Subject: Gripper for our rental robot cells

Hello,

We rent out small robot cells that load lathes and mills, and we need 600 two-jaw, air-driven angular grippers a year for them. Crews we never meet change the fingers, run the cells in chips and coolant mist, and send them back dirty. A part must not drop when the air fails.

Each jaw must grip with 200 N, 60 mm from its pivot, at 6 bar and also with the air vented, whether the fingers close on a part or open inside a bore. Parts weigh up to 2 kg. At that distance each fingertip must travel at least 10 mm, within 0.2 s. Air can reach 8 bar. After an air failure an operator must be able to free the part on the robot with an ordinary hand tool. We want a million cycles between overhauls, which we do ourselves.

Without fingers and fittings, please stay within 85 mm across the jaws, 60 mm front to back and 85 mm high, and under 650 g.

It must fit what we own:
- Adapter, at either end of the gripper: four M5 screws, 24.5 mm apart from jaw to jaw and 26 mm across; a tenon for a slot 27.5 mm wide and 2 mm deep; two 4 mm dowels at (-6, -20) and (6, 20) mm from the centre.
- Fingers: 26 mm wide, four M5 screws on 17 x 27 mm, a 6 mm keyway 2.5 mm deep, one 4 mm dowel midway between two screws that are 27 mm apart.
- Two M5 air fittings, and a bracket on two M3 screws 30 mm apart, whose inductive switches must see both jaws.

We aim at a works cost of 280 euros. The builder is a small machine shop that works from bar and plate. It has no money for dies or moulds, and one fitter with a hand press.

Regards,
Rental fleet purchasing

---

## What the grip asks of the jaws

200 N at 60 mm is 12 N m on each jaw, at both ends of the swing and without air. A 10 mm tip travel needs 9.6° of swing. I take 11.5°, which gives 12.0 mm.

Crews will also fit stiff fingers and run 8 bar. I estimate that pin friction and the gripper's own spring then bound the grip at about 750 N, or 45 N m a jaw. That is the strength case, still to be tested.

## Holding at both ends without air

I set the linkage's pin 30.5 mm above the jaw pivot, so each jaw needs 12 / 0.0305 = 393 N there.

| Way to hold | At the brief's limits | Result |
|---|---|---|
| Air trapped by check valves | Two jaws on an equal-travel crank need 787 N, a 41 mm bore at 6 bar | A leak drops the part |
| Self-locking wedge | At friction 0.1, 5.1 mm of pin travel takes a 51 mm stroke; cylinder and wedge in line pass 100 mm | Too tall |
| One toggle a side | One dead centre | Locks one end only |
| Two toggles in series | A dead centre at each end | Chosen |

On each side a lower link runs from a crosshead to the tail of a rocker. An upper link runs from the rocker's other end to the jaw. With the piston down, the lower links lie in line across the crosshead and the jaws lean. With it up, each rocker lies in line with its upper link and the jaws are parallel.

Both stops lie just past dead centre, so a load on the jaws presses the piston onto its stop. At the bottom this is 0.25 mm of stroke. At the top I estimate 0.09 ± 0.06 mm with the tolerances below. A rubber bumper would push the toggle back off centre, so metal hubs land on metal.

## Jaws beside the cylinder

Jaws on top of a 60 mm body would need some 35 mm more for the finger pattern, and 95 mm is too high. I hang them beside the body, on lugs level with the cylinder. The whole is then 75 mm high over the screws.

## Sizing the cylinder

I estimate that locking on a 200 N grip takes 147 N of piston force at the top and 69 N at the bottom. The seals take about 20 N more.

- A 20 mm bore gives 314 mm² x 0.6 MPa - 20 = 168 N, too little margin for dirty pins.
- A 25 mm bore gives 295 N lifting and, less the 8 mm rod, 264 N returning.

The stroke is 13.4 mm. The bore's mouth is widened to 25.6 mm, so the piston seal passes the lower air passage untouched. It never reaches the upper one.

## Forces through the linkage

In the upper lock the link slopes 37°, so its force is 12,000 / (30.5 x cos 37°), about 490 N. The strength case multiplies everything by 3.75.

| Place | Working in the strength case | Stress |
|---|---|---|
| Link waist, 4 x 5.85 mm | 1,850 N / 23.4 mm² | 79 MPa |
| Link beside its eye, pulled in the lower lock | 1,490 N / 13.7 mm² | 109 MPa |
| Rocker plate at its pivot hole, in bending | 745 N x 6.5 mm / 16.7 mm³ | 290 MPa |
| Jaw at its pivot hole, if it takes all the bending | 45 N m / 352 mm³ | 128 MPa |
| Jaw pivot pin, two shear planes | 1,250 N / 28 mm² | 45 MPa |
| Body round a rocker pin | 1,525 N / (3.4 x 5 mm) | 90 MPa |

Rockers and links are therefore hardened alloy steel. Aluminium would carry the jaw's bending, but not years of finger changes in its M5 threads or a plain bearing at the pivot. I spend the mass on steel jaws.

At rated grip a link eye bears 490 / (4 x 5.25) = 23 MPa on a greased, hardened pin.

## Locks that nobody adjusts

Adjusting screws would tempt unknown crews, so the sizes set the locks:

- holes for rockers and jaw pivots in the body: within a 0.06 mm zone
- pin holes in crosshead and jaw: 0.04 mm
- holes in links and rocker plates: 0.01 mm
- the bore's floor and the piston's upper hub: ± 0.02 mm

This puts grinding into small parts. The cost aim is served elsewhere: one link serves four places, one rocker plate serves four, and all six link pins are bought needle rollers.

## Pieces and how they are made

At 600 a year with no tooling money, everything is cut from stock. A die-cast body would need a die and the same bores machined afterwards.

| Piece | No. | Material | Process |
|---|---|---|---|
| Body | 1 | aluminium 6061-T6 | milled from a block, hard anodised, bore honed |
| End plate | 1 | aluminium 6061-T6 | milled, anodised |
| Jaw | 2 | 42CrMo4 | milled in three set-ups, hardened, ground, phosphated |
| Link, rocker plate | 4 + 4 | 42CrMo4 | milled from flat bar, hardened, ground |
| Crosshead | 1 | 42CrMo4 | turned, milled, hardened, ground |
| Piston with rod | 1 | stainless 303 | turned, socket broached, rod ground |
| Rod bush | 1 | phosphor bronze | turned |
| Pivot pin | 2 | 100Cr6 | turned, hardened, ground |
| Jaw pin, short and long | 1 + 1 | stainless 420 | turned, hardened, ground |
| Cover | 1 | aluminium 5052-H32 | milled from sheet, anodised |
| Nameplate | 1 | aluminium 5052-H32 | laser cut |

Milling suits open shapes: the linkage runs in a straight window 12.2 mm wide, and the links are flat. Hard anodising gives the soft body a wearing skin in bore and guide.

Bought parts are the needle rollers, two 5 x 20 mm pull dowels for the rockers, two 4 x 8 mm pins for the end plate, three nitrile O-rings, and the screws and nuts.

## Air, switches and the screwdriver

Both M5 ports are in the back, each with a 1.5 mm passage. There is no cable in the gripper. The heads of the jaw pins stand 3.2 and 7 mm out of the jaws toward the switches, and move 6.1 mm outward over the swing.

Two 5.5 mm holes in the back let a screwdriver lever a ledge of the crosshead out of either lock.

## Assembly and overhaul

1. Put the rod seal and bush into the body.
2. On the press, join crosshead, links, rockers and jaws into one unit, and lower it in from above.
3. Fit the pivot pins and their grub screws, then press the rocker pins in from the back.
4. Screw the piston onto the crosshead from below, with a hex key.
5. Press two pins into the end plate, to stand 4 mm out. Fit the plate, nuts, four through screws, cover and nameplate. Test for leaks and for holding.

The through screws shut the rocker pins in. With the back screws out, an M3 screw draws the pins. Turned round, the same four screws mount the other end.

There the adapter's dowels fall on the other diagonal, and would have to reach through 5 mm of plate to find the body. The end plate therefore has its own two 4 mm holes for them, 5 mm deep, and its two pins hold it true to the body. The pins' play, at most 0.034 mm each way, and three hole zones of 0.01 mm each way add up to 0.064 mm at a pin, and to less than 0.1 mm at the dowels.

## Check against the brief

| Target | Verdict |
|---|---|
| 200 N a jaw, with and without air | To be tested at both ends, with fingers shimmed to the smallest part or the largest bore; the largest part and the smallest bore must still lock at 6 bar |
| No part dropped when the air fails | Missed for parts that leave the toggle unlocked, until a switch sees the crosshead on its stops |
| 2 kg | To be tested with the grip: 2 x 200 N x 0.1 = 40 N on flat steel fingers carries it to 1 g of acceleration, with nothing to spare; the robot's has to be asked for |
| 10 mm a tip | Met, 12.0 mm |
| 0.2 s | To be tested; 0.07 s at 200 mm/s |
| 8 bar | Cylinder strength met: 0.8 x 12.8 / 2.3 = 4.5 MPa in the thinnest wall, 0.75 x 0.8 x 14.5² / 1.3² = 75 MPa at most in the end plate, and 6061-T6 yields at about 240 MPa; leaks tested on each unit; the linkage's strength case is still to be tested |
| Freed by hand tool | To be tested; a screwdriver reaches both locks |
| A million cycles, in chips and mist | To be tested |
| Overhaul by the rental firm | To be tested; the linkage's pressed pins need a hand press, and the firm must be asked if it has one |
| 85 x 60 x 85 mm | Met: 73 x 50 x 75 mm, jaws leaning |
| 650 g | To be weighed; estimate 550 g |
| Fingers, fittings, bracket | Met: M5 on 17 x 27 mm, key 6 mm wide and 2 mm high, 4 mm dowel hole midway, 27 mm between the lugs; two M5 ports; M3 holes 30 mm apart |
| Adapter, at either end | Met: body and end plate each have the 27.5 x 2 mm slot, the screw holes on 24.5 x 26 mm and 4 mm holes for the adapter's own dowels, 6 and 20 mm off centre |
| Switches see both jaws | To be tested |
| 280 euros | Not costed; hours, hardening and coatings have yet to be priced; served by cutting from stock, repeated parts and bought pins |
| Small shop, 600 a year | No dies or moulds needed; whether the shop can grind to 0.01 mm at that rate is a question for it |

The weak spots come with the toggle, and stay open:

- **Narrow window.** A 2,000 N/mm finger must be sprung 0.1 mm for 200 N. From 0.05 to 0.15 mm gives 100 to 300 N. Below 0.1 mm the grip falls short, so the fingers must be shimmed to the smallest part of a batch, or to the largest bore, which leaves each finger 0.05 mm of spring for the rest. I estimate that the gripper springs as much again, so the buyer must say whether a batch keeps within 0.2 mm across; if not, springier fingers have to be designed.
- **Oversize parts.** They stall the toggle unlocked, with an estimated 65 N a jaw from air alone. Flat fingers then carry 13 N, less than 2 kg weighs, and even fingers shaped to the part drop it if the air fails. Before release, a switch must be added that sees the crosshead on each stop, and the robot must not lift a part without its signal, whether size, low air or a chip keeps the lock open. Its place, resolution and price have to be worked out. The model does not yet have this switch.
- **Low air.** Below (147 + 20) / 49 = 3.4 bar, the upper lock will not close on a full grip. The largest part of a batch, gripped with 300 N, needs at least (1.5 x 147 + 20) / 49 = 4.9 bar.
- **Chips.** The cover shuts the top, but the side windows stay open, for the links and for grease, and so do the two screwdriver holes. They need guards that let the links move, and plugs; the model has neither yet, and the life test must run with them.

design.py (build123d, millimetres) builds the pieces and their assembly, and ends with product, the parts list, where each made piece names the folder of its shop programs. Its other words: bodies: what moves as one, the first standing still; joins: how the copies of a body hold; joints: a tree, each at 0 in the pose drawn; stops: copies that meet at the end of a range; loops: pins that close a linkage; order: each copy with the way it comes from, and how far; show: about six seconds of the product at work; part_of: the larger machine; yearly: how many are made in a year; spec: the ratings, loads, sizes and flows of such a product; drives: what moves each axis; tools: tool points with their payload; tolerances: datums, sizes and fits that matter, by piece.

FILE: design.py
"""Two-jaw pneumatic angular gripper with a toggle drive that locks at both ends of its stroke."""
from math import acos, asin, atan2, cos, degrees, hypot, pi, radians, sin, sqrt, tan

from build123d import *


# Edges
EDGE = 0.8  # chamfer on the body and its lugs
BREAK = 0.4  # chamfer on jaws and plate
LEAD = 0.3  # lead-in of holes and pins

# Body; heights count from its underside
BODY_W, BODY_D, BODY_H = 36, 50, 60
LUG_SPAN, LUG_GAP = 68, 27
LUG_D = BODY_D - 2 * EDGE
LUG_H, LUG_TOP = 16, 31.3
LUG_BOTTOM = LUG_TOP - LUG_H
PIVOT_SPAN, PIVOT_Z, PIVOT_D = 54.5, 23.5, 6
PIVOT_X = PIVOT_SPAN / 2
GRUB_SPAN_X, GRUB_SPAN_Y, GRUB_D, GRUB_L = 60, 40, 3, 6
GRUB_DEPTH = 7.5  # thread
SENSOR_SPAN, SENSOR_Z, SENSOR_D, SENSOR_SINK = 30, 41.5, 3, 4.2
SENSOR_DEPTH = 5.5  # thread
RECESS_L, RECESS_H, RECESS_Z, RECESS_DEPTH = 30, 11.6, 13.5, 0.7
NAMEPLATE_GAP, NAMEPLATE_T = 0.3, 0.5

# Mounting face at each end: a slot, two holes for ISO 8734 dowels, and four ISO 4762 M5 screws, tightened to 3.5 N m
# with threadlocker. The nuts come off where the screws go into the robot's adapter; turned round, the screws mount the plate's end.
SLOT_W, SLOT_DEPTH = 27.5, 2
SCREW_SPAN_X, SCREW_SPAN_Y, SCREW_D, SCREW_L, SCREW_HOLE = 24.5, 26, 5, 70, 5.5
SCREW_HEAD_D, SCREW_HEAD_H, NUT_FLATS, NUT_H = 8.5, 5, 8, 4.7
SEAT_D, SEAT_DEPTH = 10, 2.5  # for a head or a nut, in the plate
POCKET_W, POCKET_L, POCKET_R, POCKET_D = NUT_FLATS + 0.2, 9.6, 3, SCREW_HEAD_D + 0.2  # in the body: holds a nut by its corners, or takes a head
DOWELS, DOWEL_D, DOWEL_DEPTH = [(-6, -20), (6, 20)], 4, 5  # H7 in the body's top and, on the other diagonal, through the plate
PLATE_PIN_L, PLATE_PIN_TIGHT, PLATE_PIN_PLAY = 8, 3.985, 0.06  # two pins, pressed into the plate for half their length, hold it true to the body; play after anodising
SLOT_Z = BODY_H - SLOT_DEPTH
PLATE_T = 5

# Jaw; its origin is the pivot, +X toward the body
LEAN = 11.5  # the jaws' swing, from parallel until their upper ends are innermost
JAW_L, JAW_T, JAW_BELOW = 46, 10, 12.2
JAW_ABOVE = JAW_L - JAW_BELOW
HEEL_L, HEEL_H = 5, 1.8  # bevel at the lower inner corner
JAW_W = LUG_GAP - 0.1
LEVER = 30.5  # pivot to jaw pin
KEY_W, KEY_H, FORK_Z = 6, 2, 24
KEY_RELIEF_W, KEY_RELIEF_DEPTH = 1.5, 0.3  # groove along each root of the key
# Finger seat: four M5 for ISO 4762 screws, and an H7 hole for an ISO 2338 dowel
FINGER_Z, FINGER_SPAN_Y, FINGER_SPAN_Z, FINGER_D, FINGER_SINK, FINGER_DOWEL = 6.3, 17, 27, 5, 5.8, 4
JAW_AIR = 0.2  # between the jaw's taper and the body, with the piston on the plate
TAPER_Z = (PIVOT_X - BODY_W / 2 - JAW_AIR - JAW_T / 2 * cos(radians(LEAN))) / sin(radians(LEAN))
JAW_TIP = JAW_T / 2 - (JAW_ABOVE - TAPER_Z) * tan(radians(LEAN))
JAW_OUTLINE = [(JAW_T / 2, HEEL_H - JAW_BELOW), (JAW_T / 2, TAPER_Z), (JAW_TIP, JAW_ABOVE), (-JAW_T / 2, JAW_ABOVE), (-JAW_T / 2, -JAW_BELOW), (JAW_T / 2 - HEEL_L, -JAW_BELOW)]
TARGET_D, TARGET_R, TARGET_SINK, CENTRE_D = 4.6, 1.3, 6, 1.4  # head of a jaw pin
TARGET_SHORT, TARGET_LONG = 3.2, 7  # how far the left and the right head stand out
JAW_PIN_X = PIVOT_X - LEVER * sin(radians(LEAN))
JAW_PIN_Z = PIVOT_Z + LEVER * cos(radians(LEAN))

# Double toggle, greased through the side windows; its pins are DIN 5402 needle rollers. On each side a link runs from the
# crosshead (knee) to the tail of a rocker, and a like link from the rocker's other end (elbow) to the jaw pin.
# Piston down: the lower links lie in line across the crosshead, and lock the jaws leaning.
# Piston up: each rocker lies in line with its upper link, and locks its jaw parallel.
# Both stops lie just past dead centre, so that a load on the jaws holds the piston on its stop without air.
PIN_D, PIN_TIGHT, PIN_EYE, LINK_PIN_L = 4, 3.985, 4.03, 11.8
FORK_W = 6
TOGGLE_W = 12  # across a rocker, and across the crosshead's flats; the pins' ends lie within it
LINK_T = FORK_W - 0.15
LINK_L, EYE_R, WAIST, WAIST_R = 11.5, 3.2, 4, 4
ROCKER_X, ARM, ROCKER_W = 12.75, 6.5, 7.2  # its pivot, each of its two equal arms, its width
ROCKER_T = (TOGGLE_W - FORK_W) / 2  # two plates on the pins at tail and elbow; the press closes on a stop of the rocker's width
ROCKER_PIN_D, ROCKER_PIN_L, ROCKER_TIGHT, ROCKER_EYE = 5, 20, 4.985, 5.03  # shut in between two through screws
PULL_D, PULL_DEPTH = 3, 5  # thread in a rocker pin's back end, by which it is drawn from its blind hole
ROCKER_HOLE_L = BODY_D / 2 + ROCKER_PIN_L / 2 + 1  # from the back face
STROKE, OVER_CENTRE = 13.4, 0.25  # the piston's travel, and the part of it below the lower dead centre
WINDOW_W, WINDOW_Z = TOGGLE_W + 0.2, 32.5  # the toggle's room, across the body
RELEASE_D, RELEASE_Z = SCREW_HOLE, (39.5, 47.5)  # holes in the back, through which a screwdriver levers the crosshead out of either lock


def slope(x, z):
    return degrees(atan2(z, x))


def arm_angle(x, z):
    """The slope of a rocker's arm whose link reaches the pin at x, z on its clockwise side."""
    span = hypot(x - ROCKER_X, z - ROCKER_Z)
    return slope(x - ROCKER_X, z - ROCKER_Z) + degrees(acos((ARM**2 + span**2 - LINK_L**2) / (2 * ARM * span)))


def arm_end(angle):
    return ROCKER_X + ARM * cos(radians(angle)), ROCKER_Z + ARM * sin(radians(angle))


ROCKER_Z = PIVOT_Z + LEVER - sqrt((ARM + LINK_L) ** 2 - (PIVOT_X - ROCKER_X) ** 2)
ROCKER_ANGLE = arm_angle(JAW_PIN_X, JAW_PIN_Z)
ELBOW_X, ELBOW_Z = arm_end(ROCKER_ANGLE)
TAIL_X, TAIL_Z = arm_end(ROCKER_ANGLE + 180)
LOWER_ANGLE, UPPER_ANGLE = degrees(asin(OVER_CENTRE / LINK_L)), slope(JAW_PIN_X - ELBOW_X, JAW_PIN_Z - ELBOW_Z)
KNEE_X, KNEE_Z = TAIL_X - LINK_L * cos(radians(LOWER_ANGLE)), TAIL_Z - OVER_CENTRE

# Cylinder; hard anodising closes bore and guide by 0.03, which the plays of spigot, piston and crosshead allow for.
# The bore is honed to Ra 0.4 after it.
BORE_D, BORE_H = 25, 23
MOUTH_D, MOUTH_H = 25.6, 4.5  # wider than the piston's seal, which so passes the lower air passage untouched
BORE_ANGLE, SEAL_ANGLE, SEAL_LEAD = 30, 20, 1  # lead-ins for the seals, on bore and rod
RAMP_H = (MOUTH_D - BORE_D) / 2 / tan(radians(BORE_ANGLE))
GUIDE_D, GUIDE_Z = 18, 29.5
ROD_D, ROD_HOLE = 8, 8.4
GLAND_D, GLAND_H = 10.4, 2  # room for the rod seal
BUSH_D, BUSH_H, BUSH_TIGHT = 12, 3.5, 0.04  # pressing closes its bore by 0.025, which the rod's play allows for
PORT_D, PORT_DEPTH, PASSAGE_D = 5, 6, 1.5  # ISO 16030 M5 ports; the passages hold the piston under 0.5 m/s
PORTS = [(5, 3.7), (22.2, 22.2)]  # heights of port and passage, under and over the piston
SPIGOT_D, SPIGOT_H = MOUTH_D - 0.08, 2
FACE_GROOVE_D, FACE_GROOVE_DEPTH = 29, 1.2

# Crosshead; its stud is M5 x 0.8, set in the rod with threadlocker and tightened to 1.5 N m by the piston's socket
STUD_D, STUD_PITCH, RELIEF_D, RELIEF_W, STUD_LEAD = 5, 0.8, 3.8, 1.5, 0.6
PILOT_D, PILOT_PLAY, PILOT_LEAD = 5.5, 0.03, 0.2
HEAD_D, HEAD_PIN_Z, HEAD_H = GUIDE_D - 0.08, 7, 11.5
HEAD_Z = KNEE_Z - HEAD_PIN_Z
HEAD_PILOT_L, HEAD_STUD_L = 2, 10.5
BAND_H = 6  # flats round the pins' ends; their ledges take the screwdriver
SPINE_TOP, SPINE_FOOT, SPINE_H = 4.4, 7, 3.5  # joins the fork's cheeks, between the lower links
HEAD_W, HEAD_CORNER = 15, 2  # its sides and lower corners are cut back for the rockers

# Piston, in one piece with its rod; heights count from its underside. The toggles bring the jaws to rest before either stop,
# and a bumper would push them back off centre: the hubs land on plate and wall, and leave the air a gap.
PISTON_Z = SPIGOT_H
PISTON_D, PISTON_H = BORE_D - 0.3, BORE_H - STROKE - PISTON_Z
HUB_D, HUB_H = 14, 0.5
SKIRT_D, SKIRT_H = 23, 2  # lets the air under the piston
RING_D, RING_Z, RING_W = 21.6, 3.25, 2.65  # seal groove
SOCKET_FLATS, SOCKET_DEPTH, SOCKET_DRILLED = 5, 3.5, 4.5  # for a hex key
ROD_TOP, ROD_PLAY = HEAD_Z - PISTON_Z, 0.06
ROD_NECK_D, ROD_NECK_W = 7.6, 0.8  # run-out for the grinding wheel
ROD_SOCKET_L, ROD_THREAD_L = 2.5, 12

# Pivot pin; each grub screw stands beside it, set with threadlocker, and its point's chamfer bears in a groove
PIVOT_PLAY, NECK_D, NECK_W, PIVOT_EDGE = 0.03, 4.6, 3.4, 0.2
GRUB_POINT = 0.76 * GRUB_D
GRUB_Z = PIVOT_Z + NECK_D / 2 * sqrt(2) - (GRUB_SPAN_X / 2 - PIVOT_X - GRUB_POINT / 2) + GRUB_L

# Cover over the toggle. It lies in a recess, with its screws' heads under the slot's floor; they are set with threadlocker
COVER_W, COVER_T, COVER_GAP = 14.8, 2.5, 0.1
COVER_Z = SLOT_Z - COVER_GAP - COVER_T
EAR_W, EAR_SPAN, EAR_T, EAR_R = 13, 26.8, 1, 2.5
COVER_SCREWS = [(-4, -10.9), (4, 10.9)]
COVER_SCREW_D, COVER_SCREW_L, COVER_HOLE, COVER_THREAD_L = 2.5, 5, 2.7, 4.8

# Nitrile O-rings: bore and cord
PISTON_SEAL, ROD_SEAL, PLATE_SEAL = (21, 2), (8, 1.5), (26, 1.5)

# Tapped holes: pitch by diameter; the drill goes three pitches past the thread
PITCH = {2.5: 0.45, 3: 0.5, 5: 0.8}
DRILL_POINT = 140
REAM_STOCK, REAM_PAST = 0.2, 0.6  # a reamed hole is drilled so much smaller, and so much deeper

BASE = PLATE_T - SEAT_DEPTH + SCREW_HEAD_H  # the gripper stands on its screw heads
FOOT = (Align.CENTER, Align.CENTER, Align.MIN)
TOP = (Align.CENTER, Align.CENTER, Align.MAX)


def tap_drill(d):
    return round(d - PITCH[d], 2)


def drill_depth(d, thread):
    return thread + 3 * PITCH[d]


def point_length(d):
    return d / 2 / tan(radians(DRILL_POINT / 2))


def turned(outline):
    """A solid of revolution about Z from (radius, z) corners."""
    with BuildPart() as solid:
        with BuildSketch(Plane.XZ) as section:
            Polygon(*outline, align=None)
        revolve(section.sketch, Axis.Z)
    return solid.part


def blind_thread(d, thread, sink=None):
    """The room of a blind tapped hole, from z = 0 down: countersink, thread, tap drill and its point."""
    sink, core, depth = sink or d + 2 * LEAD, tap_drill(d), drill_depth(d, thread)
    return turned([(0, 0), (sink / 2, 0), (d / 2, (d - sink) / 2), (d / 2, -thread), (core / 2, -thread), (core / 2, -depth), (0, -depth - point_length(core))])


def blind_reamed(d, depth):
    """The room of a blind reamed hole, from z = 0 down: lead-in, fit, drill and its point."""
    core, drilled = round(d - REAM_STOCK, 1), depth + REAM_PAST
    return turned([(0, 0), (d / 2 + LEAD, 0), (d / 2, -LEAD), (d / 2, -depth), (core / 2, -depth), (core / 2, -drilled), (0, -drilled - point_length(core))])


def blind_drilled(d, depth):
    """The room of a drilled hole, from z = 0 down, with its lead-in and point."""
    return turned([(0, 0), (d / 2 + LEAD, 0), (d / 2, -LEAD), (d / 2, -depth), (0, -depth - point_length(d))])


def countersink(d):
    """The room of a 90 degree countersink, from z = 0 down."""
    return turned([(0, 0), (d / 2, 0), (0, -d / 2)])


def end_faces(part, axis):
    faces = part.faces().filter_by(axis).sort_by(axis)
    return [faces[0], faces[-1]]


def hex_socket(flats, depth):
    with BuildPart() as socket:
        with BuildSketch():
            RegularPolygon(flats / 2, 6, major_radius=False)
        extrude(amount=-depth)
    return socket.part


def cover_outline(grow=0):
    """A strip across the body, with an ear to the front and one to the back."""
    with BuildSketch() as outline:
        Rectangle(BODY_W + 2 * grow, COVER_W + 2 * grow)
        RectangleRounded(EAR_W + 2 * grow, EAR_SPAN + 2 * grow, EAR_R + grow)
        fillet(outline.vertices().sort_by_distance((0, 0))[:4], EAR_R + COVER_GAP - grow)
    return outline.sketch


def make_body():
    front, back = Plane.XZ.offset(BODY_D / 2), Plane((0, BODY_D / 2, 0), (1, 0, 0), (0, 1, 0))
    with BuildPart() as lugs:
        with BuildSketch(Plane.XZ) as outline:
            with Locations((0, (LUG_BOTTOM + LUG_TOP) / 2)):
                Rectangle(LUG_SPAN, LUG_H)
            chamfer(outline.vertices(), EDGE)
        extrude(amount=LUG_D / 2, both=True)
        chamfer([e for f in end_faces(lugs, Axis.Y) for e in f.edges()], EDGE)
        with BuildSketch():
            end, side = LUG_SPAN / 2, LUG_GAP / 2
            Polygon((0, -side), (end - EDGE, -side), (end, -side - EDGE), (end, side + EDGE), (end - EDGE, side), (0, side), align=None)
            mirror(about=Plane.YZ)
        extrude(amount=BODY_H, mode=Mode.SUBTRACT)
    with BuildPart() as body:
        with BuildSketch(Plane.XZ) as outline:
            Rectangle(BODY_W, BODY_H, align=(Align.CENTER, Align.MIN))
            chamfer(outline.vertices(), EDGE)
        extrude(amount=BODY_D / 2, both=True)
        chamfer([e for f in end_faces(body, Axis.Y) for e in f.edges()], EDGE)
        add(lugs.part)

        # Mounting slot and screw holes
        with BuildSketch(Plane.XZ):
            side = BODY_W / 2
            Polygon((0, SLOT_Z), (side - BREAK, SLOT_Z), (side, SLOT_Z - BREAK), (side, BODY_H), (0, BODY_H), align=None)
            mirror(about=Plane.YZ)
        extrude(amount=SLOT_W / 2, both=True, mode=Mode.SUBTRACT)
        with BuildSketch(Plane.XY.offset(BODY_H)), GridLocations(SCREW_SPAN_X, SCREW_SPAN_Y, 2, 2):
            RectangleRounded(POCKET_W, POCKET_L, POCKET_R)
            Circle(POCKET_D / 2)
        extrude(amount=-SEAT_DEPTH, mode=Mode.SUBTRACT)
        with GridLocations(SCREW_SPAN_X, SCREW_SPAN_Y, 2, 2):
            Hole(SCREW_HOLE / 2)

        # Holes for the adapter's dowels in the top, and for the plate's pins in the underside
        with Locations(*[(x, y, BODY_H) for x, y in DOWELS]):
            add(blind_reamed(DOWEL_D, DOWEL_DEPTH), mode=Mode.SUBTRACT)
        with Locations(*[Location((x, y, 0), (180, 0, 0)) for x, y in DOWELS]):
            add(blind_reamed(DOWEL_D + PLATE_PIN_PLAY, DOWEL_DEPTH), mode=Mode.SUBTRACT)

        # The cover's recess and screws
        with BuildSketch(Plane.XY.offset(COVER_Z)):
            add(cover_outline(COVER_GAP))
        extrude(amount=BODY_H - COVER_Z, mode=Mode.SUBTRACT)
        with Locations(*[(x, y, COVER_Z) for x, y in COVER_SCREWS]):
            add(blind_thread(COVER_SCREW_D, COVER_THREAD_L), mode=Mode.SUBTRACT)

        # Cylinder, dividing wall, guide and window
        bush_z = GUIDE_Z - BUSH_H
        with BuildSketch(Plane.XZ):
            Polygon(
                (0, 0), (MOUTH_D / 2 + LEAD, 0), (MOUTH_D / 2, LEAD), (MOUTH_D / 2, MOUTH_H), (BORE_D / 2, MOUTH_H + RAMP_H), (BORE_D / 2, BORE_H),
                (ROD_HOLE / 2, BORE_H), (ROD_HOLE / 2, bush_z - GLAND_H), (GLAND_D / 2, bush_z - GLAND_H), (GLAND_D / 2, bush_z),
                (BUSH_D / 2, bush_z), (BUSH_D / 2, GUIDE_Z - LEAD), (BUSH_D / 2 + LEAD, GUIDE_Z), (GUIDE_D / 2, GUIDE_Z),
                (GUIDE_D / 2, COVER_Z - LEAD), (GUIDE_D / 2 + LEAD, COVER_Z), (0, COVER_Z), align=None)
        revolve(axis=Axis.Z, mode=Mode.SUBTRACT)
        with BuildSketch(Plane.YZ):
            side = WINDOW_W / 2
            Polygon((0, WINDOW_Z), (side, WINDOW_Z), (side, COVER_Z - LEAD), (side + LEAD, COVER_Z), (0, COVER_Z), align=None)
            mirror(about=Plane.YZ)
        extrude(amount=BODY_W / 2, both=True, mode=Mode.SUBTRACT)

        # Grub screws and pivot holes
        with Locations((0, 0, LUG_TOP)), GridLocations(GRUB_SPAN_X, GRUB_SPAN_Y, 2, 2):
            add(blind_thread(GRUB_D, GRUB_DEPTH, GRUB_D + LEAD), mode=Mode.SUBTRACT)
        for turn in (90, -90):
            with Locations(Location((0, 0, PIVOT_Z), (turn, 0, 0))), Locations((0, 0, LUG_D / 2)), GridLocations(PIVOT_SPAN, 0, 2, 1):
                CounterSinkHole(PIVOT_D / 2, PIVOT_D / 2 + LEAD, counter_sink_angle=90)

        # Front: sensor bracket holes and the nameplate's recess
        with Locations(front), Locations((0, SENSOR_Z)), GridLocations(SENSOR_SPAN, 0, 2, 1):
            add(blind_thread(SENSOR_D, SENSOR_DEPTH, SENSOR_SINK), mode=Mode.SUBTRACT)
        with BuildSketch(front), Locations((0, RECESS_Z)):
            SlotOverall(RECESS_L, RECESS_H)
        extrude(amount=-RECESS_DEPTH, mode=Mode.SUBTRACT)

        # Back: air ports with their passages, the holes of the rocker pins, and the release holes
        for port_z, passage_z in PORTS:
            with Locations(back), Locations((0, -port_z)):
                add(blind_thread(PORT_D, PORT_DEPTH), mode=Mode.SUBTRACT)
            with Locations(back), Locations((0, -passage_z)):
                Cylinder(PASSAGE_D / 2, (BODY_D - HUB_D) / 2, align=TOP, mode=Mode.SUBTRACT)
        with Locations(back), Locations((0, -ROCKER_Z)), GridLocations(2 * ROCKER_X, 0, 2, 1):
            add(blind_drilled(SCREW_HOLE, (BODY_D - SCREW_SPAN_Y) / 2), mode=Mode.SUBTRACT)
            add(blind_reamed(ROCKER_TIGHT, ROCKER_HOLE_L), mode=Mode.SUBTRACT)
        with Locations(back), Locations(*[(0, -z) for z in RELEASE_Z]):
            add(blind_drilled(RELEASE_D, (BODY_D - WINDOW_W) / 2), mode=Mode.SUBTRACT)
    return body.part


def make_end_plate():
    with BuildPart() as plate:
        with BuildSketch() as outline:
            Rectangle(BODY_W, BODY_D)
            chamfer(outline.vertices(), EDGE)
        extrude(amount=-PLATE_T)
        chamfer([e for f in end_faces(plate, Axis.Z) for e in f.edges()], BREAK)
        with Locations((0, 0, -PLATE_T)):
            Box(BODY_W, SLOT_W, SLOT_DEPTH, align=FOOT, mode=Mode.SUBTRACT)
        with Locations(Plane.XY.offset(-PLATE_T).rotated((180, 0, 0))), GridLocations(SCREW_SPAN_X, SCREW_SPAN_Y, 2, 2):
            CounterBoreHole(SCREW_HOLE / 2, SEAT_D / 2, SEAT_DEPTH)

        # Seal groove, spigot, and the holes of the plate's pins and the adapter's dowels
        Cylinder(FACE_GROOVE_D / 2, FACE_GROOVE_DEPTH, align=TOP, mode=Mode.SUBTRACT)
        with BuildSketch(Plane.XY.offset(-FACE_GROOVE_DEPTH)):
            Circle(SPIGOT_D / 2)
        extrude(amount=FACE_GROOVE_DEPTH + SPIGOT_H)
        chamfer(plate.edges().sort_by(Axis.Z)[-1], BREAK)
        with Locations(*DOWELS):
            CounterSinkHole(PLATE_PIN_TIGHT / 2, PLATE_PIN_TIGHT / 2 + LEAD, counter_sink_angle=90)
        with Locations(Plane.XY.offset(-PLATE_T).rotated((180, 0, 0))), Locations(*DOWELS):
            CounterSinkHole(DOWEL_D / 2, DOWEL_D / 2 + LEAD, counter_sink_angle=90)
    return plate.part


def make_jaw():
    seat = Plane((-JAW_T / 2, 0, FINGER_Z), (0, -1, 0), (-1, 0, 0))
    with BuildPart() as key:
        with BuildSketch(Plane.YZ.offset(-JAW_T / 2 + BREAK)), Locations((0, -JAW_BELOW)):
            Rectangle(KEY_W, JAW_BELOW + FORK_Z, align=(Align.CENTER, Align.MIN))
        extrude(amount=-KEY_H - BREAK)
        chamfer(key.faces().sort_by(Axis.X)[0].edges(), BREAK)
    with BuildPart() as jaw:
        with BuildSketch(Plane.XZ) as outline:
            Polygon(*JAW_OUTLINE, align=None)
            rows = outline.vertices().group_by(Axis.Y)
            chamfer([rows[0].sort_by(Axis.X)[0], *rows[-1]], BREAK)
        extrude(amount=JAW_W / 2, both=True)
        chamfer([e for f in end_faces(jaw, Axis.Y) for e in f.edges()], BREAK)
        add(key.part)
        with BuildSketch(), Locations((-JAW_T / 2, 0)), GridLocations(0, KEY_W + KEY_RELIEF_W, 1, 2):
            Rectangle(2 * KEY_RELIEF_DEPTH, KEY_RELIEF_W)
        extrude(amount=FORK_Z, both=True, mode=Mode.SUBTRACT)

        # Fork for the link
        with Locations((0, 0, FORK_Z)):
            Box(2 * JAW_T, FORK_W, JAW_ABOVE, align=FOOT, mode=Mode.SUBTRACT)

        # Pivot and jaw pin
        for turn in (90, -90):
            with Locations(Rotation(turn, 0, 0)), Locations((0, 0, JAW_W / 2)):
                CounterSinkHole(PIVOT_D / 2, PIVOT_D / 2 + LEAD, counter_sink_angle=90)
            with Locations(Location((0, 0, LEVER), (turn, 0, 0))), Locations((0, 0, JAW_W / 2)):
                CounterSinkHole(PIN_TIGHT / 2, TARGET_SINK / 2, counter_sink_angle=90)

        # Finger seat: four M5 and one dowel hole
        with Locations(seat):
            with GridLocations(FINGER_SPAN_Y, FINGER_SPAN_Z, 2, 2):
                CounterSinkHole(FINGER_D / 2, FINGER_SINK / 2, counter_sink_angle=90)
            with Locations((FINGER_SPAN_Y / 2, 0)):
                CounterSinkHole(FINGER_DOWEL / 2, FINGER_DOWEL / 2 + LEAD, counter_sink_angle=90)
    return jaw.part


def make_link():
    with BuildPart() as link:
        with BuildSketch() as outline:
            Rectangle(LINK_L, WAIST, align=(Align.MIN, Align.CENTER))
            with Locations((0, 0), (LINK_L, 0)):
                Circle(EYE_R)
            fillet([v for v in outline.vertices() if abs(abs(v.Y) - WAIST / 2) < 0.01], WAIST_R)
        extrude(amount=LINK_T / 2, both=True)
        for turn in (0, 180):
            with Locations(Rotation(turn, 0, 0)), Locations((0, 0, LINK_T / 2), (LINK_L, 0, LINK_T / 2)):
                CounterSinkHole(PIN_EYE / 2, PIN_EYE / 2 + LEAD, counter_sink_angle=90)
    return link.part


def make_rocker_plate():
    with BuildPart() as plate:
        with BuildSketch():
            SlotCenterToCenter(2 * ARM, ROCKER_W)
        extrude(amount=ROCKER_T / 2, both=True)
        for turn in (0, 180):
            with Locations(Rotation(turn, 0, 0)), Locations((0, 0, ROCKER_T / 2)):
                CounterSinkHole(ROCKER_EYE / 2, ROCKER_EYE / 2 + LEAD, counter_sink_angle=90)
                with GridLocations(2 * ARM, 0, 2, 1):
                    CounterSinkHole(PIN_TIGHT / 2, PIN_TIGHT / 2 + LEAD, counter_sink_angle=90)
    return plate.part


def make_crosshead():
    r, pilot, flat, side = HEAD_D / 2, (PILOT_D - PILOT_PLAY) / 2, TOGGLE_W / 2, HEAD_W / 2
    neck = -HEAD_PILOT_L - RELIEF_W
    with BuildPart() as head:
        with BuildSketch(Plane.XZ):
            Polygon(
                (0, HEAD_H), (r - LEAD, HEAD_H), (r, HEAD_H - LEAD), (r, LEAD), (r - LEAD, 0), (pilot, 0), (pilot, PILOT_LEAD - HEAD_PILOT_L),
                (pilot - PILOT_LEAD, -HEAD_PILOT_L), (RELIEF_D / 2, -HEAD_PILOT_L), (RELIEF_D / 2, neck), (STUD_D / 2, neck),
                (STUD_D / 2, STUD_LEAD - HEAD_STUD_L), (STUD_D / 2 - STUD_LEAD, -HEAD_STUD_L), (0, -HEAD_STUD_L), align=None)
        revolve(axis=Axis.Z)

        # Flats for the pins, and the sides that clear the rockers
        with BuildSketch(Plane.YZ):
            with Locations((flat, HEAD_PIN_Z)):
                Rectangle(r, BAND_H, align=(Align.MIN, Align.CENTER))
            mirror(about=Plane.YZ)
        extrude(amount=HEAD_D, both=True, mode=Mode.SUBTRACT)
        with BuildSketch(Plane.XZ):
            Polygon((side - HEAD_CORNER, 0), (HEAD_D, 0), (HEAD_D, HEAD_H), (side, HEAD_H), (side, HEAD_CORNER), align=None)
            mirror(about=Plane.YZ)
        extrude(amount=HEAD_D, both=True, mode=Mode.SUBTRACT)

        # Fork round the spine, and pin holes
        with BuildSketch(Plane.XZ):
            Polygon((0, SPINE_H), (SPINE_TOP / 2, SPINE_H), (SPINE_FOOT / 2, 0), (HEAD_D, 0), (HEAD_D, HEAD_H), (0, HEAD_H), align=None)
            mirror(about=Plane.YZ)
        extrude(amount=FORK_W / 2, both=True, mode=Mode.SUBTRACT)
        for turn in (90, -90):
            with Locations(Location((0, 0, HEAD_PIN_Z), (turn, 0, 0))), Locations((0, 0, flat)), GridLocations(2 * KNEE_X, 0, 2, 1):
                CounterSinkHole(PIN_TIGHT / 2, PIN_TIGHT / 2 + LEAD, counter_sink_angle=90)
    return head.part


def make_piston():
    r, rod, rim = PISTON_D / 2, (ROD_D - ROD_PLAY) / 2, PISTON_H - HUB_H
    with BuildPart() as piston:
        with BuildSketch(Plane.XZ):
            Polygon(
                (0, 0), (HUB_D / 2, 0), (HUB_D / 2, HUB_H), (SKIRT_D / 2, HUB_H), (SKIRT_D / 2, SKIRT_H), (r - LEAD, SKIRT_H), (r, SKIRT_H + LEAD),
                (r, rim - BREAK), (r - BREAK, rim), (HUB_D / 2, rim), (HUB_D / 2, PISTON_H), (rod, PISTON_H),
                (rod, ROD_TOP - SEAL_LEAD), (rod - SEAL_LEAD * tan(radians(SEAL_ANGLE)), ROD_TOP), (0, ROD_TOP), align=None)
            with Locations((RING_D / 2, RING_Z)):
                Rectangle(r, RING_W, align=(Align.MIN, Align.MIN), mode=Mode.SUBTRACT)
            with Locations((ROD_NECK_D / 2, PISTON_H)):
                Rectangle(r, ROD_NECK_W, align=(Align.MIN, Align.MIN), mode=Mode.SUBTRACT)
        revolve(axis=Axis.Z)

        # Thread and pilot's socket for the crosshead
        with Locations((0, 0, ROD_TOP)):
            add(blind_thread(STUD_D, ROD_THREAD_L, PILOT_D + 2 * PILOT_LEAD), mode=Mode.SUBTRACT)
            Cylinder(PILOT_D / 2, ROD_SOCKET_L, align=TOP, mode=Mode.SUBTRACT)

        # Socket for the key
        with Locations(Rotation(180, 0, 0)):
            add(blind_drilled(SOCKET_FLATS, SOCKET_DRILLED), mode=Mode.SUBTRACT)
            add(hex_socket(SOCKET_FLATS, SOCKET_DEPTH), mode=Mode.SUBTRACT)
    return piston.part


def make_rod_bush():
    with BuildPart() as bush:
        with BuildSketch():
            Circle((BUSH_D + BUSH_TIGHT) / 2)
            Circle(ROD_D / 2, mode=Mode.SUBTRACT)
        extrude(amount=BUSH_H)
        chamfer(bush.edges().filter_by(GeomType.CIRCLE), LEAD)
    return bush.part


def make_pivot_pin():
    with BuildPart() as pin:
        Cylinder((PIVOT_D - PIVOT_PLAY) / 2, LUG_D)
        chamfer(pin.edges().filter_by(GeomType.CIRCLE), PIVOT_EDGE)
        with BuildSketch(Plane.XZ), Locations((NECK_D / 2, 0)), GridLocations(0, GRUB_SPAN_Y, 1, 2):
            Rectangle(PIVOT_D, NECK_W, align=(Align.MIN, Align.CENTER))
        revolve(axis=Axis.Z, mode=Mode.SUBTRACT)
    return pin.part


def make_jaw_pin(height=TARGET_SHORT):
    """Its head seats in the jaw's countersink, and is the target for an inductive switch."""
    r, head = PIN_D / 2, TARGET_D / 2
    with BuildPart() as pin:
        with BuildSketch(Plane.XZ) as section:
            Polygon((0, -JAW_W), (r - LEAD, -JAW_W), (r, LEAD - JAW_W), (r, r - TARGET_SINK / 2), (head, head - TARGET_SINK / 2), (head, height), (0, height), align=None)
            fillet(section.vertices().group_by(Axis.Y)[-1].sort_by(Axis.X)[-1], TARGET_R)
        revolve(axis=Axis.Z)
        with Locations((0, 0, height), Location((0, 0, -JAW_W), (180, 0, 0))):
            add(countersink(CENTRE_D), mode=Mode.SUBTRACT)
    return pin.part


def make_long_jaw_pin():
    return make_jaw_pin(TARGET_LONG)


def make_cover():
    with BuildPart() as cover:
        extrude(cover_outline(), amount=COVER_T)
        chamfer([f.edges().sort_by(Axis.Z)[-1] for f in end_faces(cover, Axis.X)], BREAK)
        with Locations((0, 0, EAR_T)), GridLocations(0, COVER_W + EAR_SPAN, 1, 2):
            Box(BODY_W, EAR_SPAN, COVER_T, align=FOOT, mode=Mode.SUBTRACT)
        with Locations(*COVER_SCREWS):
            Hole(COVER_HOLE / 2)
    return cover.part


def make_nameplate():
    with BuildPart() as nameplate:
        with BuildSketch():
            SlotOverall(RECESS_L - 2 * NAMEPLATE_GAP, RECESS_H - 2 * NAMEPLATE_GAP)
        extrude(amount=NAMEPLATE_T)
    return nameplate.part


# Bought parts


def hex_nut(d, flats, height):
    corner, edge = flats / sqrt(3), flats / 16
    with BuildPart() as nut:
        with BuildSketch():
            RegularPolygon(corner, 6)
        extrude(amount=height)
        add(turned([(d / 2, 0), (flats / 2, 0), (corner + 0.01, edge), (corner + 0.01, height - edge), (flats / 2, height), (d / 2, height)]), mode=Mode.INTERSECT)
    return nut.part


def o_ring(bore, cord):
    with BuildPart() as ring:
        Torus((bore + cord) / 2, cord / 2)
    return ring.part


def make_through_screw():
    with BuildPart() as screw:
        Cylinder(SCREW_HEAD_D / 2, SCREW_HEAD_H, align=FOOT)
        Cylinder(SCREW_D / 2, SCREW_L, align=TOP)
        chamfer([f.outer_wire().edge() for f in end_faces(screw, Axis.Z)], SCREW_D / 10)
        with Locations((0, 0, SCREW_HEAD_H)):
            add(hex_socket(4, 2.75), mode=Mode.SUBTRACT)
    return screw.part


def make_grub_screw():
    r, point = GRUB_D / 2, GRUB_POINT / 2
    with BuildPart() as screw:
        add(turned([(0, -GRUB_L), (point, -GRUB_L), (r, r - point - GRUB_L), (r, 0), (0, 0)]))
        add(hex_socket(1.5, 1.95), mode=Mode.SUBTRACT)
    return screw.part


def make_cover_screw():
    r = COVER_SCREW_D / 2
    with BuildPart() as screw:
        with BuildSketch(Plane.XZ):
            with BuildLine():
                Polyline((0.95, 1.4), (0, 1.4), (0, -COVER_SCREW_L), (r - LEAD, -COVER_SCREW_L), (r, LEAD - COVER_SCREW_L), (r, 0), (2.35, 0), (2.35, 0.2))
                RadiusArc((2.35, 0.2), (0.95, 1.4), -2.5)
            make_face()
        revolve(axis=Axis.Z)
        with Locations((0, 0, 1.4)):
            add(hex_socket(1.5, 0.85), mode=Mode.SUBTRACT)
    return screw.part


def dowel_pin(d, length):
    with BuildPart() as pin:
        Cylinder(d / 2, length)
        chamfer(pin.edges().filter_by(GeomType.CIRCLE), d / 10)
    return pin.part


def make_rocker_pin():
    with BuildPart() as pin:
        add(dowel_pin(ROCKER_PIN_D, ROCKER_PIN_L))
        with Locations(Location((0, 0, -ROCKER_PIN_L / 2), (180, 0, 0))):
            add(blind_thread(PULL_D, PULL_DEPTH, PULL_D + LEAD), mode=Mode.SUBTRACT)
    return pin.part


SIDES = (-1, 1)  # left, right
SCREWS = [(sx * SCREW_SPAN_X / 2, sy * SCREW_SPAN_Y / 2) for sx in SIDES for sy in SIDES]
LINK_PINS = [(KNEE_X, KNEE_Z), (TAIL_X, TAIL_Z), (ELBOW_X, ELBOW_Z)]
LINKS = [(KNEE_X, KNEE_Z, LOWER_ANGLE), (ELBOW_X, ELBOW_Z, UPPER_ANGLE)]
GRUBS = [(sx * GRUB_SPAN_X / 2, sy * GRUB_SPAN_Y / 2) for sx in SIDES for sy in SIDES]


def upright(side, x, z, angle=0, y=0):
    """Stands a flat piece or a pin in the toggle's plane, on the left or the right."""
    return Location((side * x, y, BASE + z), (90, 0, 90 + side * (angle - 90)))

if __name__ == "__main__":
    jaw, link, pivot_pin, link_pin = make_jaw(), make_link(), make_pivot_pin(), dowel_pin(PIN_D, LINK_PIN_L)
    rocker_plate, rocker_pin, plate_pin = make_rocker_plate(), make_rocker_pin(), dowel_pin(DOWEL_D, PLATE_PIN_L)
    screw, nut, grub, cover_screw = make_through_screw(), hex_nut(SCREW_D, NUT_FLATS, NUT_H), make_grub_screw(), make_cover_screw()
    assembly = Compound(children=[
        Location((0, 0, BASE)) * make_body(),  # Body-1
        Location((0, 0, BASE)) * make_end_plate(),  # End plate-1
        *[Location((x, y, BASE)) * plate_pin for x, y in DOWELS],  # Plate pin
        Location((0, 0, BASE - FACE_GROOVE_DEPTH + PLATE_SEAL[1] / 2)) * o_ring(*PLATE_SEAL),  # Plate seal-1
        Location((0, 0, BASE + GUIDE_Z - BUSH_H)) * make_rod_bush(),  # Rod bush-1
        Location((0, 0, BASE + GUIDE_Z - BUSH_H - GLAND_H / 2)) * o_ring(*ROD_SEAL),  # Rod seal-1
        Location((0, 0, BASE + PISTON_Z)) * make_piston(),  # Piston-1
        Location((0, 0, BASE + PISTON_Z + RING_Z + RING_W / 2)) * o_ring(*PISTON_SEAL),  # Piston seal-1
        Location((0, 0, BASE + HEAD_Z)) * make_crosshead(),  # Crosshead-1
        *[upright(s, x, z, angle) * link for x, z, angle in LINKS for s in SIDES],  # Link
        *[upright(s, x, z) * link_pin for x, z in LINK_PINS for s in SIDES],  # Link pin
        *[upright(s, ROCKER_X, ROCKER_Z, ROCKER_ANGLE, k * (FORK_W + ROCKER_T) / 2) * rocker_plate for k in (1, -1) for s in SIDES],  # Rocker plate
        *[upright(s, ROCKER_X, ROCKER_Z) * rocker_pin for s in SIDES],  # Rocker pin
        Location((-PIVOT_X, 0, BASE + PIVOT_Z), (0, LEAN, 0)) * jaw,  # Jaw-1
        Location((PIVOT_X, 0, BASE + PIVOT_Z), (0, -LEAN, 180)) * jaw,  # Jaw-2
        Location((-JAW_PIN_X, -JAW_W / 2, BASE + JAW_PIN_Z), (90, 0, 0)) * make_jaw_pin(),  # Jaw pin-1
        Location((JAW_PIN_X, -JAW_W / 2, BASE + JAW_PIN_Z), (90, 0, 0)) * make_long_jaw_pin(),  # Long jaw pin-1
        *[Location((s * PIVOT_X, 0, BASE + PIVOT_Z), (90, 0, 0)) * pivot_pin for s in SIDES],  # Pivot pin
        *[Location((x, y, BASE + GRUB_Z)) * grub for x, y in GRUBS],  # Grub screw
        *[Location((x, y, BASE - PLATE_T + SEAT_DEPTH), (180, 0, 0)) * screw for x, y in SCREWS],  # Through screw
        *[Location((x, y, BASE + BODY_H - SEAT_DEPTH), (0, 0, 90)) * nut for x, y in SCREWS],  # Nut
        Location((0, 0, BASE + COVER_Z)) * make_cover(),  # Cover-1
        *[Location((x, y, BASE + COVER_Z + EAR_T)) * cover_screw for x, y in COVER_SCREWS],  # Cover screw
        Location((0, RECESS_DEPTH - BODY_D / 2, BASE + RECESS_Z), (90, 0, 0)) * make_nameplate(),  # Nameplate-1
    ])


def copies(name, count):
    return [f"{name}-{k + 1}" for k in range(count)]


UP, DOWN, FRONT, BACK = [0, 0, 1], [0, 0, -1], [0, -1, 0], [0, 1, 0]
BAR, PEAK_BAR, AREA = 6, 8, pi * BORE_D**2 / 4
THRUST = round(BAR * AREA / 10)
# Grip is rated in the lock, at either end: so many newtons a jaw, that far from the pivot, at 6 bar and without air.
# Steel fingers (2000 N/mm) are shimmed to the part until the lock springs each by 0.1; the gripper gives about as much again.
# From 0.05 to 0.15 it locks with 100 to 300 N. A larger part is held by air alone, with 65 N or more, in fingers shaped to it.
# The pins' friction and the gripper's own spring bound the grip of rigid fingers to PEAK_GRIP at 8 bar.
GRIP, PEAK_GRIP, FINGER_L = 200, 750, 60
TIP_X, TIP_Z = PIVOT_X + FINGER_L * sin(radians(LEAN)), BASE + PIVOT_Z - FINGER_L * cos(radians(LEAN))

# The toggle's angles with the piston on its upper stop; at dead centre they lie a trifle beyond those at the stops
TRIFLE = 0.05
TOP_ANGLE = arm_angle(KNEE_X, KNEE_Z + STROKE) - 180
TOP_TAIL, TOP_ELBOW = arm_end(TOP_ANGLE + 180), arm_end(TOP_ANGLE)
ROCKER_SWING = ROCKER_ANGLE - TOP_ANGLE
KNEE_SWING = LOWER_ANGLE - slope(TOP_TAIL[0] - KNEE_X, TOP_TAIL[1] - KNEE_Z - STROKE)
ELBOW_SWING = ROCKER_SWING + slope(PIVOT_X - TOP_ELBOW[0], PIVOT_Z + LEVER - TOP_ELBOW[1]) - UPPER_ANGLE

# Nothing adjusts the locks: these bands keep both stops just past dead centre, and the leaning jaws clear of the body
BODY_ZONE, PIN_ZONE, EYE_ZONE = 0.06, 0.04, 0.01  # diameters of the holes' position zones
STOP_BAND, FACE_BAND = 0.02, 0.05  # plus or minus, on faces
DOWEL_ZONE = 0.02  # diameter, for the holes of the plate's pins and dowels; the pins' play allows for it

product = {
    "name": "Two-jaw pneumatic toggle gripper",
    "yearly": 600,
    "pieces": {
        "Body": {"folder": "body", "material": "aluminium 6061-T6", "finish": "#1e1e1e anodised"},
        "End plate": {"folder": "end_plate", "material": "aluminium 6061-T6", "finish": "aluminium"},
        "Jaw": {"folder": "jaw", "material": "alloy steel 42CrMo4", "finish": "#6e6c68 steel"},
        "Link": {"folder": "link", "material": "alloy steel 42CrMo4", "finish": "blackened steel"},
        "Rocker plate": {"folder": "rocker_plate", "material": "alloy steel 42CrMo4", "finish": "blackened steel"},
        "Crosshead": {"folder": "crosshead", "material": "alloy steel 42CrMo4", "finish": "steel",
                      "threads": [{"male": True, "d": STUD_D, "pitch": STUD_PITCH, "from": [0, 0, -HEAD_PILOT_L - RELIEF_W], "to": [0, 0, -HEAD_STUD_L]}]},
        "Piston": {"folder": "piston", "material": "stainless steel 303", "finish": "stainless steel",
                   "threads": [{"male": False, "d": STUD_D, "pitch": STUD_PITCH, "from": [0, 0, ROD_TOP - ROD_SOCKET_L], "to": [0, 0, ROD_TOP - ROD_THREAD_L]}]},
        "Rod bush": {"folder": "rod_bush", "material": "phosphor bronze", "finish": "bronze"},
        "Pivot pin": {"folder": "pivot_pin", "material": "bearing steel 100Cr6", "finish": "steel"},
        "Jaw pin": {"folder": "jaw_pin", "material": "stainless steel 420", "finish": "stainless steel"},
        "Long jaw pin": {"folder": "long_jaw_pin", "material": "stainless steel 420", "finish": "stainless steel"},
        "Cover": {"folder": "cover", "material": "aluminium 5052-H32", "finish": "#1e1e1e anodised"},
        "Nameplate": {"folder": "nameplate", "material": "aluminium 5052-H32", "finish": "aluminium"},
        "Through screw": {"bought": "ISO4762 M5x70", "finish": "blackened steel"},
        "Nut": {"bought": "ISO4032 M5", "finish": "blackened steel"},
        "Grub screw": {"bought": "ISO4026 M3x6", "finish": "blackened steel"},
        "Cover screw": {"bought": "ISO7380 M2.5x5", "finish": "blackened steel"},
        "Link pin": {"bought": "needle roller DIN 5402-3, NRB 4 x 11.8 G2, sorted 0/-0.002", "finish": "steel", "material": "bearing steel 100Cr6", "grams": 1.2},
        "Plate pin": {"bought": "stainless parallel pin ISO 2338, 4 m6 x 8", "finish": "stainless steel", "material": "stainless steel 303", "grams": 0.8},
        "Rocker pin": {"bought": "hardened pull dowel pin DIN 7979 D, 5 m6 x 20", "finish": "steel", "material": "bearing steel 100Cr6", "grams": 2.8,
                       "threads": [{"male": False, "d": PULL_D, "pitch": PITCH[PULL_D], "from": [0, 0, -ROCKER_PIN_L / 2], "to": [0, 0, PULL_DEPTH - ROCKER_PIN_L / 2]}]},
        "Piston seal": {"bought": "ORING 21x2", "material": "rubber NBR"},
        "Rod seal": {"bought": "ORING 8x1.5", "material": "rubber NBR"},
        "Plate seal": {"bought": "ORING 26x1.5", "material": "rubber NBR"},
    },
    "bodies": {
        "frame": ["Body-1"],
        "piston": ["Piston-1", "Piston seal-1", "Crosshead-1", "Link pin-1", "Link pin-2"],
        "left lower link": ["Link-1"],
        "right lower link": ["Link-2"],
        "left rocker": ["Rocker plate-1", "Rocker plate-3", "Link pin-3", "Link pin-5"],
        "right rocker": ["Rocker plate-2", "Rocker plate-4", "Link pin-4", "Link pin-6"],
        "left upper link": ["Link-3"],
        "right upper link": ["Link-4"],
        "left jaw": ["Jaw-1", "Jaw pin-1"],
        "right jaw": ["Jaw-2", "Long jaw pin-1"],
    },
    "joins": [
        ["Rod bush-1", "Body-1", "press"],
        *[[pin, "Body-1", "press"] for pin in copies("Rocker pin", 2)],
        *[[pin, "End plate-1", "press"] for pin in copies("Plate pin", 2)],
        *[[pin, "Crosshead-1", "press"] for pin in copies("Link pin", 2)],
        *[[f"Link pin-{pin + k}", f"Rocker plate-{plate + k}", "press"] for k in (0, 1) for pin in (3, 5) for plate in (1, 3)],
        ["Jaw pin-1", "Jaw-1", "press"],
        ["Long jaw pin-1", "Jaw-2", "press"],
        ["Nameplate-1", "Body-1", "glue"],
    ],
    "joints": [
        {"name": "stroke", "type": "slide", "on": "frame", "moves": "piston", "at": [0, 0, BASE + KNEE_Z], "axis": UP, "range": [0, STROKE]},
        {"name": "left knee", "type": "hinge", "on": "piston", "moves": "left lower link", "at": [-KNEE_X, 0, BASE + KNEE_Z], "axis": FRONT, "range": [0, KNEE_SWING]},
        {"name": "right knee", "type": "hinge", "on": "piston", "moves": "right lower link", "at": [KNEE_X, 0, BASE + KNEE_Z], "axis": BACK, "range": [0, KNEE_SWING]},
        {"name": "left rocker", "type": "hinge", "on": "frame", "moves": "left rocker", "at": [-ROCKER_X, 0, BASE + ROCKER_Z], "axis": FRONT, "range": [-TRIFLE, ROCKER_SWING + TRIFLE]},
        {"name": "right rocker", "type": "hinge", "on": "frame", "moves": "right rocker", "at": [ROCKER_X, 0, BASE + ROCKER_Z], "axis": BACK, "range": [-TRIFLE, ROCKER_SWING + TRIFLE]},
        {"name": "left elbow", "type": "hinge", "on": "left rocker", "moves": "left upper link", "at": [-ELBOW_X, 0, BASE + ELBOW_Z], "axis": BACK, "range": [-TRIFLE, ELBOW_SWING + TRIFLE]},
        {"name": "right elbow", "type": "hinge", "on": "right rocker", "moves": "right upper link", "at": [ELBOW_X, 0, BASE + ELBOW_Z], "axis": FRONT, "range": [-TRIFLE, ELBOW_SWING + TRIFLE]},
        {"name": "left jaw", "type": "hinge", "on": "frame", "moves": "left jaw", "at": [-PIVOT_X, 0, BASE + PIVOT_Z], "axis": FRONT, "range": [0, LEAN]},
        {"name": "right jaw", "type": "hinge", "on": "frame", "moves": "right jaw", "at": [PIVOT_X, 0, BASE + PIVOT_Z], "axis": BACK, "range": [0, LEAN]},
    ],
    "loops": [
        {"between": ["left lower link", "left rocker"], "at": [-TAIL_X, 0, BASE + TAIL_Z], "axis": BACK},
        {"between": ["right lower link", "right rocker"], "at": [TAIL_X, 0, BASE + TAIL_Z], "axis": BACK},
        {"between": ["left upper link", "left jaw"], "at": [-JAW_PIN_X, 0, BASE + JAW_PIN_Z], "axis": BACK},
        {"between": ["right upper link", "right jaw"], "at": [JAW_PIN_X, 0, BASE + JAW_PIN_Z], "axis": BACK},
    ],
    "stops": [
        {"joint": "stroke", "at": 0, "between": ["Piston-1", "End plate-1"]},
        {"joint": "stroke", "at": STROKE, "between": ["Piston-1", "Body-1"]},
    ],
    # Supply: filtered air at 2 to 8 bar from the robot's 5/2 valve. The lower M5 port lifts the piston and swings the jaws
    # parallel (295 N at 6 bar, 393 N at 8); the upper one draws it back (264 N). The gripper has no electric part.
    # The ratings are those of the lifting stroke, before the seals take about 20 N
    "drives": [{"joint": "stroke", "by": ["Body-1", "Piston-1"], "rated": THRUST, "peak": round(PEAK_BAR * AREA / 10), "speed": 200}],
    # The fingers are the user's: half of the 2 kg that they hold is put where each finger's tip lies
    "tools": [{"on": "Jaw-1", "at": [-TIP_X, 0, TIP_Z], "payload_kg": 1}, {"on": "Jaw-2", "at": [TIP_X, 0, TIP_Z], "payload_kg": 1}],
    # The jaw pins and link pins are pressed on the bench, each piece flat on the anvil; toggle and jaws go into the body as one
    "order": [
        {"put": ["Body-1"]},
        {"put": ["Rod seal-1"], "from": UP, "travel": 40},
        {"put": ["Rod bush-1"], "from": UP, "travel": 40},
        {"group": "left jaw", "steps": [{"put": ["Jaw-1"]}, {"put": ["Link-3"], "from": UP, "travel": 15}, {"put": ["Jaw pin-1"], "from": FRONT, "travel": 35}]},
        {"group": "right jaw", "steps": [{"put": ["Jaw-2"]}, {"put": ["Link-4"], "from": UP, "travel": 15}, {"put": ["Long jaw pin-1"], "from": FRONT, "travel": 35}]},
        {"group": "left rocker", "steps": [{"put": ["Rocker plate-1"]}, {"put": ["Link pin-3", "Link pin-5"], "from": FRONT, "travel": 10}]},
        {"group": "right rocker", "steps": [{"put": ["Rocker plate-2"]}, {"put": ["Link pin-4", "Link pin-6"], "from": FRONT, "travel": 10}]},
        {"group": "toggle", "steps": [
            {"put": ["Crosshead-1"]},
            {"put": ["Link-1", "Link-2"], "from": UP, "travel": 15},
            {"put": ["Link pin-1", "Link pin-2"], "from": FRONT, "travel": 20},
            {"put": ["@left rocker"], "from": BACK, "travel": 20},
            {"put": ["@right rocker"], "from": BACK, "travel": 20},
            {"put": ["@left jaw"], "from": FRONT, "travel": 25},
            {"put": ["@right jaw"], "from": FRONT, "travel": 25},
            {"put": ["Rocker plate-3", "Rocker plate-4"], "from": FRONT, "travel": 25},
        ]},
        {"put": ["@toggle"], "from": UP, "travel": 55},
        {"put": copies("Pivot pin", 2), "from": FRONT, "travel": 55},
        {"put": copies("Grub screw", 4), "from": UP, "travel": 45},
        {"put": copies("Rocker pin", 2), "from": BACK, "travel": 40},
        {"group": "piston", "steps": [{"put": ["Piston-1"]}, {"put": ["Piston seal-1"], "from": DOWN, "travel": 10}]},
        {"put": ["@piston"], "from": DOWN, "travel": 35},
        {"group": "plate", "steps": [{"put": ["End plate-1"]}, {"put": copies("Plate pin", 2), "from": UP, "travel": 10}, {"put": ["Plate seal-1"], "from": UP, "travel": 10}]},
        {"put": ["@plate"], "from": DOWN, "travel": 10},
        {"put": copies("Nut", 4), "from": UP, "travel": 15},
        {"put": copies("Through screw", 4), "from": DOWN, "travel": 75},
        {"put": ["Cover-1"], "from": UP, "travel": 15},
        {"put": copies("Cover screw", 2), "from": UP, "travel": 20},
        {"put": ["Nameplate-1"], "from": FRONT, "travel": 10},
    ],
    "show": [
        {"move": {"stroke": STROKE}, "seconds": 1.5},
        {"move": {"stroke": STROKE}, "seconds": 0.8},
        {"move": {"stroke": 0}, "seconds": 1.5},
        {"move": {"stroke": STROKE}, "seconds": 0.8},
        {"move": {"stroke": STROKE}, "seconds": 0.6},
        {"move": {"stroke": 0}, "seconds": 0.8},
    ],
    "tolerances": {
        "Body": {"datums": [[0, -BODY_D / 3, 0], [0, -MOUTH_D / 2, MOUTH_H / 2], [BODY_W / 4, BODY_D / 2, PIVOT_Z]],
                 "features": [*[{"at": [s * ROCKER_X, k * (WINDOW_W / 2 + 1), ROCKER_Z], "position": BODY_ZONE} for s in SIDES for k in SIDES],
                              *[{"at": [s * PIVOT_X, k * (LUG_GAP / 2 + 1), PIVOT_Z], "position": BODY_ZONE} for s in SIDES for k in SIDES],
                              *[{"at": [s * BODY_W / 2, -SCREW_SPAN_Y / 2, JAW_PIN_Z], "place": FACE_BAND} for s in SIDES],
                              *[{"at": [x, y, DOWEL_DEPTH / 2], "position": DOWEL_ZONE} for x, y in DOWELS],
                              {"at": [0, -HUB_D / 2, BORE_H], "place": STOP_BAND}]},
        "End plate": {"datums": [[0, -BODY_D / 3, 0], [0, -SPIGOT_D / 2, SPIGOT_H / 2]],
                      "features": [{"at": [s * x, y, -PLATE_T / 2], "position": DOWEL_ZONE} for x, y in DOWELS for s in SIDES]},
        "Piston": {"datums": [[(ROD_D + PILOT_D) / 4, 0, ROD_TOP], [(ROD_D - ROD_PLAY) / 2, 0, ROD_TOP / 2]],
                   "features": [{"at": [HUB_D / 2 - 1, 0, PISTON_H], "place": STOP_BAND}, {"at": [HUB_D / 2 - 1, 0, 0], "place": FACE_BAND}]},
        "Crosshead": {"datums": [[0, ROD_D / 2, 0], [0, HEAD_D / 2, HEAD_CORNER]],
                      "features": [{"at": [s * KNEE_X, k * (FORK_W + ROCKER_T) / 2, HEAD_PIN_Z], "position": PIN_ZONE} for s in SIDES for k in SIDES]},
        "Link": {"datums": [[LINK_L / 2, 0, -LINK_T / 2], [0, 0, 0]], "features": [{"at": [LINK_L, 0, 0], "position": EYE_ZONE}]},
        "Rocker plate": {"datums": [[ARM / 2, ROCKER_W / 3, -ROCKER_T / 2], [0, 0, 0]], "features": [{"at": [s * ARM, 0, 0], "position": EYE_ZONE} for s in SIDES]},
        "Jaw": {"datums": [[0, -JAW_W / 2, LEVER / 2], [0, 0, 0]],
                "features": [*[{"at": [0, k * JAW_W / 4, LEVER], "position": PIN_ZONE} for k in SIDES],
                             {"at": [(JAW_T / 2 + JAW_TIP) / 2, JAW_W / 4, (TAPER_Z + JAW_ABOVE) / 2], "place": FACE_BAND}]},
    },
    "part_of": "robot arm",
    "spec": {
        "grams": 550,
        "work": [{"drive": "stroke", "by": "fluid", "out": "left jaw", "travel": LEAN, "newtons": GRIP * FINGER_L, "rated": THRUST}],
        "loads": [*[{"joint": name, "newton_metres": PEAK_GRIP * FINGER_L / 1000} for name in ("left jaw", "right jaw")], {"in": "Body-1", "bar": PEAK_BAR}],
        "flows": [
            {"of": "air", "bar": BAR, "in": [0, BODY_D / 2 - 1, BASE + PORTS[0][0]], "out": [0, -9, BASE + PISTON_Z + 3], "open": {"stroke": STROKE / 2}, "bore": 1.2},
            {"of": "air", "bar": BAR, "in": [0, BODY_D / 2 - 1, BASE + PORTS[1][0]], "out": [0, -9, BASE + BORE_H - 3], "open": {"stroke": STROKE / 2}, "bore": 1.2},
        ],
        "mates": [["Body-1", "M5"], ["Jaw-1", "M5"]],
    },
}
